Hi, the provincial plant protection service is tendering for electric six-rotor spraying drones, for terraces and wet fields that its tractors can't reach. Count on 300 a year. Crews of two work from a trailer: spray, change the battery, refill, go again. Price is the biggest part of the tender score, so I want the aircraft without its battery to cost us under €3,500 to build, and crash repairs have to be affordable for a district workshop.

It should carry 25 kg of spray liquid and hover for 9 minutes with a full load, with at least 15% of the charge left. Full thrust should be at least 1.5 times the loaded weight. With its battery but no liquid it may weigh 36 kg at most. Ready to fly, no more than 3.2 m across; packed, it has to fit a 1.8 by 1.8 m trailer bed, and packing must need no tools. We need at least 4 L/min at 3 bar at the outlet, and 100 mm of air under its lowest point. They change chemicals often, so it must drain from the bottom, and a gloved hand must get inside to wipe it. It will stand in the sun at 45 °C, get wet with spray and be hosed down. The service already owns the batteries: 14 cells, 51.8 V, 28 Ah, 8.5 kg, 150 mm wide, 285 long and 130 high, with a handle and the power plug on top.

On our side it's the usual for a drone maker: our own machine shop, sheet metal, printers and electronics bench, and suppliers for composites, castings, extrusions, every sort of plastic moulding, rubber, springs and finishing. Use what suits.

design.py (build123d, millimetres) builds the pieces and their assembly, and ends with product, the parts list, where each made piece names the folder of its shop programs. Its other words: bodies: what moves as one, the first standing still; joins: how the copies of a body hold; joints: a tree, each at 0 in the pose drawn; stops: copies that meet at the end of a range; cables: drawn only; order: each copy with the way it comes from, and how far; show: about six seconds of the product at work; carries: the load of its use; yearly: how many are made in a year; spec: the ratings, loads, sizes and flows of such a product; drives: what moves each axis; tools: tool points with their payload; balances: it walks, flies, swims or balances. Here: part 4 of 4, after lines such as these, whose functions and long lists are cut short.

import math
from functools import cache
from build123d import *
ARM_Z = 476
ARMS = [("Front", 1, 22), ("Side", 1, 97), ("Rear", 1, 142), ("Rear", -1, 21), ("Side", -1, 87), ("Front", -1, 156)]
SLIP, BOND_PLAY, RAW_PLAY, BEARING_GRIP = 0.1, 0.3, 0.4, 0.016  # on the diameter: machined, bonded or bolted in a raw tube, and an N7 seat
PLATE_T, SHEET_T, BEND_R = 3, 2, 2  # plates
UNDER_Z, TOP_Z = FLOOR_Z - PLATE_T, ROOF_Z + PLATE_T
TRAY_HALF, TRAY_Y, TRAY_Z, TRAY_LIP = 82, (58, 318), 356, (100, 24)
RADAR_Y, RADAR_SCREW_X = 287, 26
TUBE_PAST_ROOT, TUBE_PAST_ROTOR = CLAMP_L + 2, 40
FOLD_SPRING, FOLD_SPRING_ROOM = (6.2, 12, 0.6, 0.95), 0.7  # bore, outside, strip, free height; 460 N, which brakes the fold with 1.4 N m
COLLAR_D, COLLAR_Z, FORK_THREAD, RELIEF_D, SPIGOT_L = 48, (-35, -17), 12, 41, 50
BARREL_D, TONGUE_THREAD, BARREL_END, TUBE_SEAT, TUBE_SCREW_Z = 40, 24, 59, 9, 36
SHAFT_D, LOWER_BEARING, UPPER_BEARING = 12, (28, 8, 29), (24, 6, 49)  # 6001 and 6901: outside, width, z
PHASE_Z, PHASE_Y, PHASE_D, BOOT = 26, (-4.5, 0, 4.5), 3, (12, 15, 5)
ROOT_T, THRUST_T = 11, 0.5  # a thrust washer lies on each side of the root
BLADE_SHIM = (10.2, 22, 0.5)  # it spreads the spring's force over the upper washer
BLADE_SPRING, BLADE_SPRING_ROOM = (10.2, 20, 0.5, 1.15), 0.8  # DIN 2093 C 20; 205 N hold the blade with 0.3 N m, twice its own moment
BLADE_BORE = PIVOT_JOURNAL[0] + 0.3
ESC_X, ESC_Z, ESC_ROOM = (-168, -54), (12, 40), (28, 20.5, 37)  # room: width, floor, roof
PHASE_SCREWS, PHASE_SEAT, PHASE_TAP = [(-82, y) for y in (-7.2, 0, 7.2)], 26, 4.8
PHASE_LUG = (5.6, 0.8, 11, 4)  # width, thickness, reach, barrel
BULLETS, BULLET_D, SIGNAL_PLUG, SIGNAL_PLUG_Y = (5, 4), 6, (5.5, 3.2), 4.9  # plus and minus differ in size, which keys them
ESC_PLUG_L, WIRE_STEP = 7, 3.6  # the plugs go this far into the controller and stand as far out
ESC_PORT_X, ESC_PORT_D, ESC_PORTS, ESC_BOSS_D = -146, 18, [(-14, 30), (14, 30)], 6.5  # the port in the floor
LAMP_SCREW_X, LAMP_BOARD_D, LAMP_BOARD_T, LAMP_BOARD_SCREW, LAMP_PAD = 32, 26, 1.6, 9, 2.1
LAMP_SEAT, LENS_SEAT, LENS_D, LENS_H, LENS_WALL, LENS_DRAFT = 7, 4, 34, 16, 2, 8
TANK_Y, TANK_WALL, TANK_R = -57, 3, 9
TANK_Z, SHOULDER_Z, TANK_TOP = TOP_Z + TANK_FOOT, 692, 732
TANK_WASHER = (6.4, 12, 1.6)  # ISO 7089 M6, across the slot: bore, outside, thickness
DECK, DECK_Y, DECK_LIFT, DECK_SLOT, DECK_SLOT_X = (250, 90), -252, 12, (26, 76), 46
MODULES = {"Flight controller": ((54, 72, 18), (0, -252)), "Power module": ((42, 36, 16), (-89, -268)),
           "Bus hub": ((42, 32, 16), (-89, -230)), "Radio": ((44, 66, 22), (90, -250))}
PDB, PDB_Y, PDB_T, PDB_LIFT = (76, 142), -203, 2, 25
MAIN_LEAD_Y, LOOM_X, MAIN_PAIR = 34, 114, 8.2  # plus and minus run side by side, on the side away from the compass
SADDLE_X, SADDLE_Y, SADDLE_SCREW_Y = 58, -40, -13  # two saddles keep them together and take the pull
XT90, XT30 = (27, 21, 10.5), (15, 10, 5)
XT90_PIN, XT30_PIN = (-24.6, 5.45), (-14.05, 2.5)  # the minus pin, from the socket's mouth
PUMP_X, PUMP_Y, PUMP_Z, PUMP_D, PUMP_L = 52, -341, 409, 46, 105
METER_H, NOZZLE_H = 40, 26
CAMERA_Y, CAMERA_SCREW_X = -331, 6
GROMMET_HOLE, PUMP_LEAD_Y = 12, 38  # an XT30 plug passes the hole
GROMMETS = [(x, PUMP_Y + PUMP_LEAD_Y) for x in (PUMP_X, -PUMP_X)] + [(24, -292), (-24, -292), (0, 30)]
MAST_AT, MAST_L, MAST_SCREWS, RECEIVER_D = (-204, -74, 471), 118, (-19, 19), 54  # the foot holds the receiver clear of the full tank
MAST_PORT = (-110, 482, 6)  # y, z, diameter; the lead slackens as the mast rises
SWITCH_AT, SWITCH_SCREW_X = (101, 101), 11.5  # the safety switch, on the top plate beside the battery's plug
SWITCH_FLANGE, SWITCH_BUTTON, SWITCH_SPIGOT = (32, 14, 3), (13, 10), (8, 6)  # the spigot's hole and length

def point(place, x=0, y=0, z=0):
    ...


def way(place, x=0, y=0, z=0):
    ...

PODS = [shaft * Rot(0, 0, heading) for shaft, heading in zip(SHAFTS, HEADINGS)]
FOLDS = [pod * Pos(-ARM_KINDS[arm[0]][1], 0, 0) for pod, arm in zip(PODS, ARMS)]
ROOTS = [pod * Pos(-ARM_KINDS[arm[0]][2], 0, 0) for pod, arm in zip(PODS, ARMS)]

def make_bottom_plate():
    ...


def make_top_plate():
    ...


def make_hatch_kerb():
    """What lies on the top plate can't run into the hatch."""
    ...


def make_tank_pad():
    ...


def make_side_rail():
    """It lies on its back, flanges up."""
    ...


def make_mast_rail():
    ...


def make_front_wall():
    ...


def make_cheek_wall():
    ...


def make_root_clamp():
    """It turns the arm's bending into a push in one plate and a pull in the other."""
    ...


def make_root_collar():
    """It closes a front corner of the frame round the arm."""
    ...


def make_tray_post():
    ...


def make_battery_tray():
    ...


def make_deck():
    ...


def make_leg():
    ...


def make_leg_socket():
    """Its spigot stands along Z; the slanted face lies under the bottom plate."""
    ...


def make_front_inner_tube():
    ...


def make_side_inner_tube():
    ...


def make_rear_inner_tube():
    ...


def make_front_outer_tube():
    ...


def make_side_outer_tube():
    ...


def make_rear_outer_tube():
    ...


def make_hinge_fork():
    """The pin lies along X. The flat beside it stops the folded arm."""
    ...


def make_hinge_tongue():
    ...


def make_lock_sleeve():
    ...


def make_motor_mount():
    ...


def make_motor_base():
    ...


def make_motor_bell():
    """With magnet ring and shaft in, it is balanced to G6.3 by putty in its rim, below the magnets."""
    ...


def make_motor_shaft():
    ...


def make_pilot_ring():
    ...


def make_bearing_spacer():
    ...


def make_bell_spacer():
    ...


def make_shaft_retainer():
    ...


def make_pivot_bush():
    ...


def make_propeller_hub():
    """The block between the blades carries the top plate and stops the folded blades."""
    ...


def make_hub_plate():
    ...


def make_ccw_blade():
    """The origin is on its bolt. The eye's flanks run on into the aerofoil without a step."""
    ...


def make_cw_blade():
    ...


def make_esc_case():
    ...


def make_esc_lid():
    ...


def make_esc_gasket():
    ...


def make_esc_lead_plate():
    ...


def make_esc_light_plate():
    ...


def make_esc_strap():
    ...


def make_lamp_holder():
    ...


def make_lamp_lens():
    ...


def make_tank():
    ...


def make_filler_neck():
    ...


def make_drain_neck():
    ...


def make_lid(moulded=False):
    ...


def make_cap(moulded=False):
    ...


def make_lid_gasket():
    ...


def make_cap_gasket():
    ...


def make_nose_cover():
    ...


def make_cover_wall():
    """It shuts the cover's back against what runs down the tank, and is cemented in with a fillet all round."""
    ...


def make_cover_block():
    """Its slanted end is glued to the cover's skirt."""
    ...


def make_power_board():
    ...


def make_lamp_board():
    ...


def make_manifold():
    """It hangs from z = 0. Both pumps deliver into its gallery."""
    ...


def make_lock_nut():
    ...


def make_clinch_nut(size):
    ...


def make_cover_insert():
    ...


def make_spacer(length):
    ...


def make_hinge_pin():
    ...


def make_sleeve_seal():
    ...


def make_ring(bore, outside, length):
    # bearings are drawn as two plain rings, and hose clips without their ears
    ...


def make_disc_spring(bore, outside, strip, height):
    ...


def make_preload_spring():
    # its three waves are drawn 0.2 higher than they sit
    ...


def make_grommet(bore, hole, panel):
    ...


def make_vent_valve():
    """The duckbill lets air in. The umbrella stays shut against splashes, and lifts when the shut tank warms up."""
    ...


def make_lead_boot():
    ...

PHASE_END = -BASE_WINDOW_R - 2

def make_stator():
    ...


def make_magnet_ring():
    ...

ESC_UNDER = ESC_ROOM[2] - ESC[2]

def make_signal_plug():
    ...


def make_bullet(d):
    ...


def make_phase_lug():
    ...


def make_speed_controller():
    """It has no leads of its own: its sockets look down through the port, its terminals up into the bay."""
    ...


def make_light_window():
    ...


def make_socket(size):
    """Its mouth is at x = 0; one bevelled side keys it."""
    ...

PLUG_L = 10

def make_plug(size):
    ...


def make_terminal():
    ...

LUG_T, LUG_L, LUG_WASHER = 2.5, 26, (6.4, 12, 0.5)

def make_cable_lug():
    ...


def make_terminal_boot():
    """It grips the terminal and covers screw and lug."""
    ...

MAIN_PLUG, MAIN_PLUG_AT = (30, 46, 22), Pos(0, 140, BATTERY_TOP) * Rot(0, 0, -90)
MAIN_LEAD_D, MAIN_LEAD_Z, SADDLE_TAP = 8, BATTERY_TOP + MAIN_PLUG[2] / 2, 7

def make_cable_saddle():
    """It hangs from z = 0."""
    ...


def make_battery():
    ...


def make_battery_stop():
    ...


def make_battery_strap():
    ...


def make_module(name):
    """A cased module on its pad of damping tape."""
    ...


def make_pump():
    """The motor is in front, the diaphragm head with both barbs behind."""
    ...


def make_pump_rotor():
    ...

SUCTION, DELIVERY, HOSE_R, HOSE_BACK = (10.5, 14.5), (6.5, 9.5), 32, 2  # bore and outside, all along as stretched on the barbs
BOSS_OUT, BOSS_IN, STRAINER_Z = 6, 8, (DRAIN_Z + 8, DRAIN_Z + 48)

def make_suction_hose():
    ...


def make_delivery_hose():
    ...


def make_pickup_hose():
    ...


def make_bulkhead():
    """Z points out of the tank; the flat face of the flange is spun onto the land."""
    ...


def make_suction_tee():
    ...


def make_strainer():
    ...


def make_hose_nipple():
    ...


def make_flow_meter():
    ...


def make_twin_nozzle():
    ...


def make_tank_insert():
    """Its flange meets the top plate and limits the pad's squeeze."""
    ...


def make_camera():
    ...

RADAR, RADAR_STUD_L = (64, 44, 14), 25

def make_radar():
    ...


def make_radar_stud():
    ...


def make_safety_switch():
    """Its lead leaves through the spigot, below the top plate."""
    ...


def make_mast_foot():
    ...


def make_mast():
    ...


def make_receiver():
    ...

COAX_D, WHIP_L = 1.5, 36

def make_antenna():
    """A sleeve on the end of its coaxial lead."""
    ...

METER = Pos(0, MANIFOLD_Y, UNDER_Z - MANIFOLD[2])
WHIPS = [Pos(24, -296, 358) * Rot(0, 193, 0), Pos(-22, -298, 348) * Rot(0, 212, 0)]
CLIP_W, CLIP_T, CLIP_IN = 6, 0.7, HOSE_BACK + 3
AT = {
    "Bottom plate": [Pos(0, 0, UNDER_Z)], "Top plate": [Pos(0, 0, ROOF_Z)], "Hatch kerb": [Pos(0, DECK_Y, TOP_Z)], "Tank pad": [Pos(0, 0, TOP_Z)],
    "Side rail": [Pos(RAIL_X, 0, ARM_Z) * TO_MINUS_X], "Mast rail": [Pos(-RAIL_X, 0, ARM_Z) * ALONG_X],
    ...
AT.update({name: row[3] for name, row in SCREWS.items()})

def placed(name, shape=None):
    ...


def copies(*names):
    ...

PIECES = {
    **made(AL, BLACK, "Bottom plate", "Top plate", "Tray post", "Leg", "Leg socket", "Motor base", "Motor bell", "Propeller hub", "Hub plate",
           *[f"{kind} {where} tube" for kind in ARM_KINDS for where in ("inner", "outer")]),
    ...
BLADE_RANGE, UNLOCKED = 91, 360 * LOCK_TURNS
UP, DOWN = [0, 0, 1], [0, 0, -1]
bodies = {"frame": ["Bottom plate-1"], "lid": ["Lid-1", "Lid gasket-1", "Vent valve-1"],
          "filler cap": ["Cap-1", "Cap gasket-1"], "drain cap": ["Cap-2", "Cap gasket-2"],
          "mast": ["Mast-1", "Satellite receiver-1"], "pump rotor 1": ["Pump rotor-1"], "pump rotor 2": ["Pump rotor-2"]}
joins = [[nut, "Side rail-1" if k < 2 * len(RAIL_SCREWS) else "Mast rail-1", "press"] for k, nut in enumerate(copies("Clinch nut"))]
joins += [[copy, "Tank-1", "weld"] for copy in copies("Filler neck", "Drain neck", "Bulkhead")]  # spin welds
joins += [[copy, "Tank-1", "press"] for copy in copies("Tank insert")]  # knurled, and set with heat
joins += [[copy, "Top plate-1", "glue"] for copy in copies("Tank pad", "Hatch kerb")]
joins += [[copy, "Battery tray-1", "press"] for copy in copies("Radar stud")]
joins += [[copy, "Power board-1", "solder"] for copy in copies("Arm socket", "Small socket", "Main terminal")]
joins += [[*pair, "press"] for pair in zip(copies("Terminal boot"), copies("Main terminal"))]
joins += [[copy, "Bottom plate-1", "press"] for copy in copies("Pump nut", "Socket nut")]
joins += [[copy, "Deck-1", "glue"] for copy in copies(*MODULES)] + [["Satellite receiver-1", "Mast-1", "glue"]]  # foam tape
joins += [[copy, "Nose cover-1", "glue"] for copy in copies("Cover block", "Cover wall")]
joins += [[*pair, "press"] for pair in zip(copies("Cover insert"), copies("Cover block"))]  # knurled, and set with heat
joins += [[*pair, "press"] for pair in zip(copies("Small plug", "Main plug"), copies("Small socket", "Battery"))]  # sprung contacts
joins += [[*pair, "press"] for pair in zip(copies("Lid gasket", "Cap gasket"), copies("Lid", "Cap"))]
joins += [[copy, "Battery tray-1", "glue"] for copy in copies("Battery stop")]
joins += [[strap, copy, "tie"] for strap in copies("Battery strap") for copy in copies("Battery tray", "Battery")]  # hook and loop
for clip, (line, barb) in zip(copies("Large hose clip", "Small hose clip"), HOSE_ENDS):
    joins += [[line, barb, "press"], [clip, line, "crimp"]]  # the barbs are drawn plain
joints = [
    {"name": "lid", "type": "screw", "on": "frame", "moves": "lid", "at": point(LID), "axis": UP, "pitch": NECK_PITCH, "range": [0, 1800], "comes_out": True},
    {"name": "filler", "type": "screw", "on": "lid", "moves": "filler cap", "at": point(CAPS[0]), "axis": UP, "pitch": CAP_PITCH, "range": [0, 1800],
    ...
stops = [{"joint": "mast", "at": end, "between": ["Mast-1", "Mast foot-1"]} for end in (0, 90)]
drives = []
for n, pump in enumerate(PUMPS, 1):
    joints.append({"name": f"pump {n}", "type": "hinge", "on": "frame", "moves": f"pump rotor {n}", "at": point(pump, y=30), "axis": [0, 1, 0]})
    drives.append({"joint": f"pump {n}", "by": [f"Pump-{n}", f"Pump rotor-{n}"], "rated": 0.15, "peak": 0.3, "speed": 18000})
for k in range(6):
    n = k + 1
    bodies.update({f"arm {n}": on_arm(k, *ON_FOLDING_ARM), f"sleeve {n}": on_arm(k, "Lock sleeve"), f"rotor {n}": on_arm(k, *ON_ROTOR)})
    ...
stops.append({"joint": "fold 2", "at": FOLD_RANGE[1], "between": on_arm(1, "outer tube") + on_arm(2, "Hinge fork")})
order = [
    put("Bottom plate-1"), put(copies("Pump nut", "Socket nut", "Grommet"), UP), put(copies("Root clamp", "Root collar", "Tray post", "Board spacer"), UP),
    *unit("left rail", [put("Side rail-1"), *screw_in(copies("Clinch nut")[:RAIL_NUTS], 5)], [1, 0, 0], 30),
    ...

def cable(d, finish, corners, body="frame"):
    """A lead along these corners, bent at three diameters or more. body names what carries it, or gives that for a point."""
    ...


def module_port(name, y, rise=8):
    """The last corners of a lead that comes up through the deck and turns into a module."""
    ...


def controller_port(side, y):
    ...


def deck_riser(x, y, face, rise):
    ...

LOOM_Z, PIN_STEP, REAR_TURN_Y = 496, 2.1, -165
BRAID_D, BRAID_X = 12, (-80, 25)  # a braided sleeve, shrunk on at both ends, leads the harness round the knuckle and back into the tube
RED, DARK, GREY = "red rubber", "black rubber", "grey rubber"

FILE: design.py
def arm_cables(k):
    kind, side, _ = ARMS[k]
    pod, fold, root, plug, arm = PODS[k], FOLDS[k], ROOTS[k], AT["Arm plug"][k], f"arm {k + 1}"
    under = ESC_UNDER - ESC_PLUG_L

    def carrier(at):
        return arm if (at - point(fold)).dot(way(fold, 1)) > 0 else "frame"

    def through_arm(level, y, z, port_y=0):
        x = ESC_PORT_X - level
        slack = [point(fold, 50 + 45 * wave, 11 * (-1) ** wave, level) for wave in reversed(range(6))]  # taken up as the arm folds
        return [point(pod, x, port_y, under), point(pod, x, port_y, level), *slack, *[point(fold, end, 0, level) for end in BRAID_X[::-1]],
                point(root, -30, y, z), point(root, -TUBE_PAST_ROOT - 10, y, z)]

    leads = [cable(BRAID_D, "black fabric", [point(fold, x) for x in (BRAID_X[1], TUBE_SEAT, COLLAR_Z[1], BRAID_X[0])], carrier)]
    for pole, finish in ((1, RED), (-1, DARK)):
        end, before = (point(plug, PLUG_L + x, -pole * XT90_PIN[1], XT90[2] / 2) for x in (0, 14))
        lane, turn = side * (LOOM_X + 13) + pole * PIN_STEP, REAR_TURN_Y - side * pole * PIN_STEP
        inside = [(lane, 30, ARM_Z), (lane, turn, ARM_Z), (lane - side * 32, turn, ARM_Z)] if kind == "Rear" else []
        leads.append(cable(4, finish, through_arm(pole * WIRE_STEP, -pole * PIN_STEP, 0) + inside + [before, end], carrier))
    inside = [(side * (LOOM_X + 13), 30, ARM_Z + 8), (side * (LOOM_X + 13), -70, ARM_Z + 8), (side * (LOOM_X + 13), -158, LOOM_Z),
              (side * 62, -158, LOOM_Z)] if kind == "Rear" else []
    leads.append(cable(3, GREY, through_arm(0, 0, 6, SIGNAL_PLUG_Y) + inside + controller_port(side, {"Front": -252, "Side": -236, "Rear": -224}[kind]), carrier))
    for y, (x, terminal_y) in zip(PHASE_Y, PHASE_SCREWS):
        ends = [(x + PHASE_LUG[2], terminal_y, PHASE_SEAT + PHASE_LUG[3] / 2), (ESC_X[1], y, PHASE_Z), (PHASE_END, y, PHASE_Z)]
        leads.append({"d": PHASE_D, "finish": DARK, "through": [[arm, point(pod, *at), way(pod, 1)] for at in ends]})
    for pole, finish in ((1, RED), (-1, DARK)):
        corners = [(ESC_PORT_X + pole, -SIGNAL_PLUG_Y, under), (ESC_PORT_X + pole, -SIGNAL_PLUG_Y, pole), (0, pole * LAMP_PAD, 0),
                   (TUBE_PAST_ROTOR + LAMP_SEAT, pole * LAMP_PAD, 0)]
        leads.append(cable(1.5, finish, [point(pod, *at) for at in corners], arm))
    return leads


def body_cables():
    leads = []
    for side, lug, finish in zip((1, -1), AT["Cable lug"], (RED, DARK)):
        start, end = point(MAIN_PLUG_AT, PLUG_L, side * 11, MAIN_PLUG[2] / 2), point(lug, LUG_L, 0, 4)
        aside = side * MAIN_PAIR / 2
        x, y = LOOM_X + aside, MAIN_LEAD_Y + aside
        level = [(start.X, start.Y - 10), (aside, start.Y - 36), (aside, y), (x, y), (x, SADDLE_Y - 20)]
        leads.append(cable(MAIN_LEAD_D, finish, [start, *[(*at, MAIN_LEAD_Z) for at in level], (x, SADDLE_Y - 65, end.Z), (x, end.Y, end.Z), end]))
    for side, plug, hole in zip((1, -1), AT["Small plug"], GROMMETS):
        (x, y), top, end = hole, PUMP_Z + PUMP_D / 2, point(plug, PLUG_L, 0, XT30[2] / 2)
        leads.append(cable(4, DARK, [(x, y - 1, top), (x, y - 1, end.Z), (end.X, y - 1, end.Z), end]))
        leads.append(cable(2, DARK, [(x, y + 2.2, top), (x, y + 2.2, LOOM_Z), *controller_port(side, -280)]))
    start = point(AT["Small plug"][2], PLUG_L, 0, XT30[2] / 2)
    leads.append(cable(3, RED, [start, start + (-18, 0, 0), start + (-18, -20, LOOM_Z - start.Z), *module_port("Power module", -262)]))
    for name, y in (("Power module", -272), ("Bus hub", -243), ("Radio", -244)):
        face = module_port(name, y, 13)[-1]
        leads.append(cable(3, GREY, [face, (math.copysign(MODULES["Flight controller"][0][0] / 2, face[0]), y, face[2])]))
    for whip, (x, y), port in zip(WHIPS, GROMMETS[2:], (-276, -268)):
        leads.append(cable(COAX_D, GREY, [point(whip, z=WHIP_L), point(whip, z=-8), (x, y, 400), (x, y, LOOM_Z - 8), *module_port("Radio", port)]))
    x, y = GROMMETS[2]
    leads.append(cable(2, DARK, [(0, CAMERA_Y + 7, 430), (0, y - 8, 430), (x - 1, y - 2, 430), (x - 1, y - 2, LOOM_Z - 4), *module_port("Radio", -258)]))
    x, y = GROMMETS[3]
    leads.append(cable(2, DARK, [point(METER, -17, 0, -METER_H / 2), point(METER, x - 2, 0, -METER_H / 2), (x - 1, y + 2, 420), (x - 1, y + 2, LOOM_Z - 4),
                                 *controller_port(-1, -266)]))
    x, y = GROMMETS[4]
    low = TRAY_Z - RADAR[2] / 2
    leads.append(cable(3, DARK, [(0, RADAR_Y - RADAR[1] / 2, low), (x, y, low), (x, y, 460), (-LOOM_X, y, 460), (-LOOM_X, -142, 460), (-80, -142, 460),
                                 (-80, -142, LOOM_Z - 8), (-80, -190, LOOM_Z - 8), *module_port("Bus hub", -221)]))
    x, (y, z) = MAST_AT[0] + 13, MAST_PORT[:2]
    leads.append(cable(3, DARK, [(x, MAST_AT[1] + MAST_L, z), (x, y, z), (-151, y, z), (-151, -150, LOOM_Z - 4), (-66, -150, LOOM_Z + 4),
                                 *module_port("Bus hub", -231)],
                       lambda at: "mast" if at.Y > 0 else "frame"))
    (x, y), lane, low, high = SWITCH_AT, LOOM_X + 14, LOOM_Z - 4, LOOM_Z + 6  # clear of the tank screws, and over the other leads
    leads.append(cable(2, DARK, [(x, y, TOP_Z - SWITCH_SPIGOT[1]), (x, y, low), (lane, 60, low), (lane, -60, low), (lane, -110, high), (lane, -148, high),
                                 (DECK_SLOT_X, -148, high), (DECK_SLOT_X, -230, high),
                                 *deck_riser(DECK_SLOT_X, -230, MODULES["Flight controller"][0][0] / 2, 7)[1:]]))
    return leads


def all_six(joint, value):
    return {f"{joint} {k + 1}": value for k in range(6)}


def blades_at(angle):
    return {f"blade {k + 1}{letter}": side * angle for k in range(6) for letter, side in (("a", -1), ("b", 1))}


show = [{"move": {**all_six("lock", UNLOCKED), **blades_at(80)}, "seconds": 1}, {"move": all_six("fold", 60), "seconds": 1},
        {"move": all_six("fold", 0), "seconds": 1}, {"move": {**all_six("lock", 0), **blades_at(0), "mast": 90}, "seconds": 1},
        {"light": True, "seconds": 0.3}, {"move": {**all_six("rotor", 2160), "pump 1": 1800, "pump 2": 1800}, "seconds": 3.5, "steady": True}]

if __name__ == "__main__":
    assembly = Compound(children=[
        *placed("Bottom plate", make_bottom_plate()),  # Bottom plate
        *placed("Top plate", make_top_plate()),  # Top plate
        *placed("Hatch kerb", make_hatch_kerb()),  # Hatch kerb
        *placed("Tank pad", make_tank_pad()),  # Tank pad
        *placed("Side rail", make_side_rail()),  # Side rail
        *placed("Mast rail", make_mast_rail()),  # Mast rail
        *placed("Front wall", make_front_wall()),  # Front wall
        *placed("Cheek wall", make_cheek_wall()),  # Cheek wall
        *placed("Root clamp", make_root_clamp()),  # Root clamp
        *placed("Root collar", make_root_collar()),  # Root collar
        *placed("Tray post", make_tray_post()),  # Tray post
        *placed("Battery tray", make_battery_tray()),  # Battery tray
        *placed("Deck", make_deck()),  # Deck
        *placed("Leg", make_leg()),  # Leg
        *placed("Leg socket", make_leg_socket()),  # Leg socket
        *placed("Front inner tube", make_front_inner_tube()),  # Front inner tube
        *placed("Side inner tube", make_side_inner_tube()),  # Side inner tube
        *placed("Rear inner tube", make_rear_inner_tube()),  # Rear inner tube
        *placed("Front outer tube", make_front_outer_tube()),  # Front outer tube
        *placed("Side outer tube", make_side_outer_tube()),  # Side outer tube
        *placed("Rear outer tube", make_rear_outer_tube()),  # Rear outer tube
        *placed("Hinge fork", make_hinge_fork()),  # Hinge fork
        *placed("Hinge tongue", make_hinge_tongue()),  # Hinge tongue
        *placed("Lock sleeve", make_lock_sleeve()),  # Lock sleeve
        *placed("Motor mount", make_motor_mount()),  # Motor mount
        *placed("Motor base", make_motor_base()),  # Motor base
        *placed("Motor bell", make_motor_bell()),  # Motor bell
        *placed("Motor shaft", make_motor_shaft()),  # Motor shaft
        *placed("Pilot ring", make_pilot_ring()),  # Pilot ring
        *placed("Bearing spacer", make_bearing_spacer()),  # Bearing spacer
        *placed("Bell spacer", make_bell_spacer()),  # Bell spacer
        *placed("Shaft retainer", make_shaft_retainer()),  # Shaft retainer
        *placed("Pivot bush", make_pivot_bush()),  # Pivot bush
        *placed("Propeller hub", make_propeller_hub()),  # Propeller hub
        *placed("Hub plate", make_hub_plate()),  # Hub plate
        *placed("CW blade", make_cw_blade()),  # CW blade
        *placed("CCW blade", make_ccw_blade()),  # CCW blade
        *placed("ESC case", make_esc_case()),  # ESC case
        *placed("ESC lead plate", make_esc_lead_plate()),  # ESC lead plate
        *placed("ESC light plate", make_esc_light_plate()),  # ESC light plate
        *placed("ESC strap", make_esc_strap()),  # ESC strap
        *placed("ESC lid", make_esc_lid()),  # ESC lid
        *placed("ESC gasket", make_esc_gasket()),  # ESC gasket
        *placed("Lamp holder", make_lamp_holder()),  # Lamp holder
        *placed("Lamp lens", make_lamp_lens()),  # Lamp lens
        *placed("Tank", make_tank()),  # Tank
        *placed("Filler neck", make_filler_neck()),  # Filler neck
        *placed("Drain neck", make_drain_neck()),  # Drain neck
        *placed("Lid", make_lid()),  # Lid
        *placed("Cap", make_cap()),  # Cap
        *placed("Lid gasket", make_lid_gasket()),  # Lid gasket
        *placed("Cap gasket", make_cap_gasket()),  # Cap gasket
        *placed("Nose cover", make_nose_cover()),  # Nose cover
        *placed("Cover wall", make_cover_wall()),  # Cover wall
        *placed("Cover block", make_cover_block()),  # Cover block
        *placed("Power board", make_power_board()),  # Power board
        *placed("Lamp board", make_lamp_board()),  # Lamp board
        *placed("Manifold", make_manifold()),  # Manifold
        *placed("Hinge pin", make_hinge_pin()),  # Hinge pin
        *placed("Sleeve seal", make_sleeve_seal()),  # Sleeve seal
        *placed("Stator", make_stator()),  # Stator
        *placed("Magnet ring", make_magnet_ring()),  # Magnet ring
        *placed("Lower bearing outer", make_ring(17.2, *LOWER_BEARING[:2])),  # Lower bearing outer
        *placed("Lower bearing inner", make_ring(SHAFT_D, 17.1, LOWER_BEARING[1])),  # Lower bearing inner
        *placed("Upper bearing outer", make_ring(15.9, *UPPER_BEARING[:2])),  # Upper bearing outer
        *placed("Upper bearing inner", make_ring(SHAFT_D, 15.8, UPPER_BEARING[1])),  # Upper bearing inner
        *placed("Thrust washer", make_ring(BLADE_BORE, 24, THRUST_T)),  # Thrust washer
        *placed("Blade spring", make_disc_spring(*BLADE_SPRING)),  # Blade spring
        *placed("Blade shim", make_ring(*BLADE_SHIM)),  # Blade shim
        *placed("Fold spring", make_disc_spring(*FOLD_SPRING)),  # Fold spring
        *placed("Preload spring", make_preload_spring()),  # Preload spring
        *placed("Terminal washer", make_ring(*LUG_WASHER)),  # Terminal washer
        *placed("Vent valve", make_vent_valve()),  # Vent valve
        *placed("Cable saddle", make_cable_saddle()),  # Cable saddle
        *placed("Speed controller", make_speed_controller()),  # Speed controller
        *placed("Plus bullet", make_bullet(BULLETS[0])),  # Plus bullet
        *placed("Minus bullet", make_bullet(BULLETS[1])),  # Minus bullet
        *placed("Signal plug", make_signal_plug()),  # Signal plug
        *placed("Phase lug", make_phase_lug()),  # Phase lug
        *placed("Port bush", make_ring(15, ESC_PORT_D - SLIP, 6.5)),  # Port bush
        *placed("Light window", make_light_window()),  # Light window
        *placed("Tank insert", make_tank_insert()),  # Tank insert
        *placed("Tank washer", make_ring(*TANK_WASHER)),  # Tank washer
        *placed("Cover insert", make_cover_insert()),  # Cover insert
        *placed("Board spacer", make_spacer(PDB_LIFT)),  # Board spacer
        *placed("Deck spacer", make_spacer(DECK_LIFT)),  # Deck spacer
        *placed("Arm socket", make_socket(XT90)),  # Arm socket
        *placed("Arm plug", make_plug(XT90)),  # Arm plug
        *placed("Small socket", make_socket(XT30)),  # Small socket
        *placed("Small plug", make_plug(XT30)),  # Small plug
        *placed("Main terminal", make_terminal()),  # Main terminal
        *placed("Cable lug", make_cable_lug()),  # Cable lug
        *placed("Terminal boot", make_terminal_boot()),  # Terminal boot
        *placed("Battery", make_battery()),  # Battery
        *placed("Battery stop", make_battery_stop()),  # Battery stop
        *placed("Battery strap", make_battery_strap()),  # Battery strap
        *placed("Main plug", make_plug(MAIN_PLUG)),  # Main plug
        *placed("Flight controller", make_module("Flight controller")),  # Flight controller
        *placed("Power module", make_module("Power module")),  # Power module
        *placed("Bus hub", make_module("Bus hub")),  # Bus hub
        *placed("Radio", make_module("Radio")),  # Radio
        *placed("Camera", make_camera()),  # Camera
        *placed("Radar", make_radar()),  # Radar
        *placed("Antenna", make_antenna()),  # Antenna
        *placed("Grommet", make_grommet(8, GROMMET_HOLE, PLATE_T)),  # Grommet
        *placed("Mast grommet", make_grommet(3, MAST_PORT[2], SHEET_T)),  # Mast grommet
        *placed("Lead boot", make_lead_boot()),  # Lead boot
        *placed("Mast foot", make_mast_foot()),  # Mast foot
        *placed("Mast", make_mast()),  # Mast
        *placed("Satellite receiver", make_receiver()),  # Satellite receiver
        *placed("Safety switch", make_safety_switch()),  # Safety switch
        *placed("Pump", make_pump()),  # Pump
        *placed("Pump rotor", make_pump_rotor()),  # Pump rotor
        *placed("Flow meter", make_flow_meter()),  # Flow meter
        *placed("Twin nozzle", make_twin_nozzle()),  # Twin nozzle
        *placed("Strainer", make_strainer()),  # Strainer
        *placed("Bulkhead", make_bulkhead()),  # Bulkhead
        *placed("Suction tee", make_suction_tee()),  # Suction tee
        *placed("Hose nipple", make_hose_nipple()),  # Hose nipple
        *placed("Pickup hose", make_pickup_hose()),  # Pickup hose
        *placed("Suction hose", make_suction_hose()),  # Suction hose
        *placed("Delivery hose", make_delivery_hose()),  # Delivery hose
        *placed("Large hose clip", make_ring(SUCTION[1], SUCTION[1] + 2 * CLIP_T, CLIP_W)),  # Large hose clip
        *placed("Small hose clip", make_ring(DELIVERY[1], DELIVERY[1] + 2 * CLIP_T, CLIP_W)),  # Small hose clip
        *placed("Clinch nut", make_clinch_nut(3)),  # Clinch nut
        *placed("Pump nut", make_clinch_nut(3)),  # Pump nut
        *placed("Socket nut", make_clinch_nut(4)),  # Socket nut
        *placed("Leg nut", make_lock_nut()),  # Leg nut
        *placed("Radar stud", make_radar_stud()),  # Radar stud
        *placed("Radar nut", make_lock_nut()),  # Radar nut
        *placed("Floor screw"),  # Floor screw
        *placed("Roof screw"),  # Roof screw
        *placed("Lower rail screw"),  # Lower rail screw
        *placed("Upper rail screw"),  # Upper rail screw
        *placed("Lower clamp screw"),  # Lower clamp screw
        *placed("Upper clamp screw"),  # Upper clamp screw
        *placed("Pinch screw"),  # Pinch screw
        *placed("Retaining screw"),  # Retaining screw
        *placed("Socket screw"),  # Socket screw
        *placed("Leg bolt"),  # Leg bolt
        *placed("Tray screw"),  # Tray screw
        *placed("Fork screw"),  # Fork screw
        *placed("Collar screw"),  # Collar screw
        *placed("Tube screw"),  # Tube screw
        *placed("Mount screw"),  # Mount screw
        *placed("Motor screw"),  # Motor screw

        *placed("Shaft screw"),  # Shaft screw
        *placed("Hub screw"),  # Hub screw
        *placed("Blade bolt"),  # Blade bolt
        *placed("Phase screw"),  # Phase screw
        *placed("ESC lid screw"),  # ESC lid screw
        *placed("End plate screw"),  # End plate screw
        *placed("Strap screw"),  # Strap screw
        *placed("Holder screw"),  # Holder screw
        *placed("Lamp screw"),  # Lamp screw
        *placed("Tank screw"),  # Tank screw
        *placed("Cover screw"),  # Cover screw
        *placed("Board screw"),  # Board screw
        *placed("Deck screw"),  # Deck screw
        *placed("Terminal screw"),  # Terminal screw
        *placed("Saddle screw"),  # Saddle screw
        *placed("Pump screw"),  # Pump screw
        *placed("Camera screw"),  # Camera screw
        *placed("Manifold screw"),  # Manifold screw
        *placed("Mast screw"),  # Mast screw
        *placed("Switch screw"),  # Switch screw
    ])

product = {
    "name": "Six-rotor crop-spraying drone",
    "yearly": 300,
    "pieces": PIECES, "bodies": bodies, "joins": joins, "joints": joints, "stops": stops, "drives": drives, "order": order, "show": show,
    "tools": [{"on": "Tank-1", "at": [0, TANK_Y, TANK_Z], "payload_kg": 25}],  # 26.1 L under the neck, 27.2 L to the brim
    "carries": [{"on": ["Tank-1"], "newtons": 245}],
    "balances": True,
    # 51.8 V rail: battery with its fuse, main plug (the isolator), two 6 AWG silicone leads, power board; 143 A in hover, 395 A for seconds.
    #   Each rotor: XT90 socket, two 12 AWG leads in the arm (24 A in hover, 41 A with a rotor out, 66 A peak), two bullet plugs,
    #   speed controller, three phase leads on screw terminals. No brake or encoder.
    #   Each pump: 5 A fuse, XT30 socket, two-core lead, its own driver, 1.2 A. Power module: 5 A fuse, XT30 socket, two-core lead, 0.3 A.
    # 5 V rail, 3 A: power module to flight controller, and from there to hub, radio and flow meter.
    #   Radar and satellite receiver hang on the hub, camera and antennas on the radio.
    #   One grey signal lead goes to each speed controller and a thin one to each pump.
    # 5 V, 0.06 A from each speed controller: two leads to its lamp board.
    # Stop: disarming by radio cuts all drives, as does loss of the signal leads; there is no wired stop button.
    #   The safety switch has a thin lead to the flight controller, and only keeps the rotors from starting.
    # The signal plugs at the modules aren't drawn
    "cables": body_cables() + [lead for k in range(6) for lead in arm_cables(k)],
    "spec": {"grams": 29300,  # an estimate: 20.8 kg empty and a battery of 8.5 kg
             "volts": 51.8, "watts": 7400, "run_hours": 0.15,
             "flows": [{"of": "water", "bar": 3, "in": [0, TANK_Y, STRAINER_Z[1] + 8], "out": point(METER, 5.5, 0, 2 - METER_H - NOZZLE_H), "bore": 2}],
             "loads": [{"on": copy, "newtons": 175, "way": UP} for copy in copies("Propeller hub")]},
}
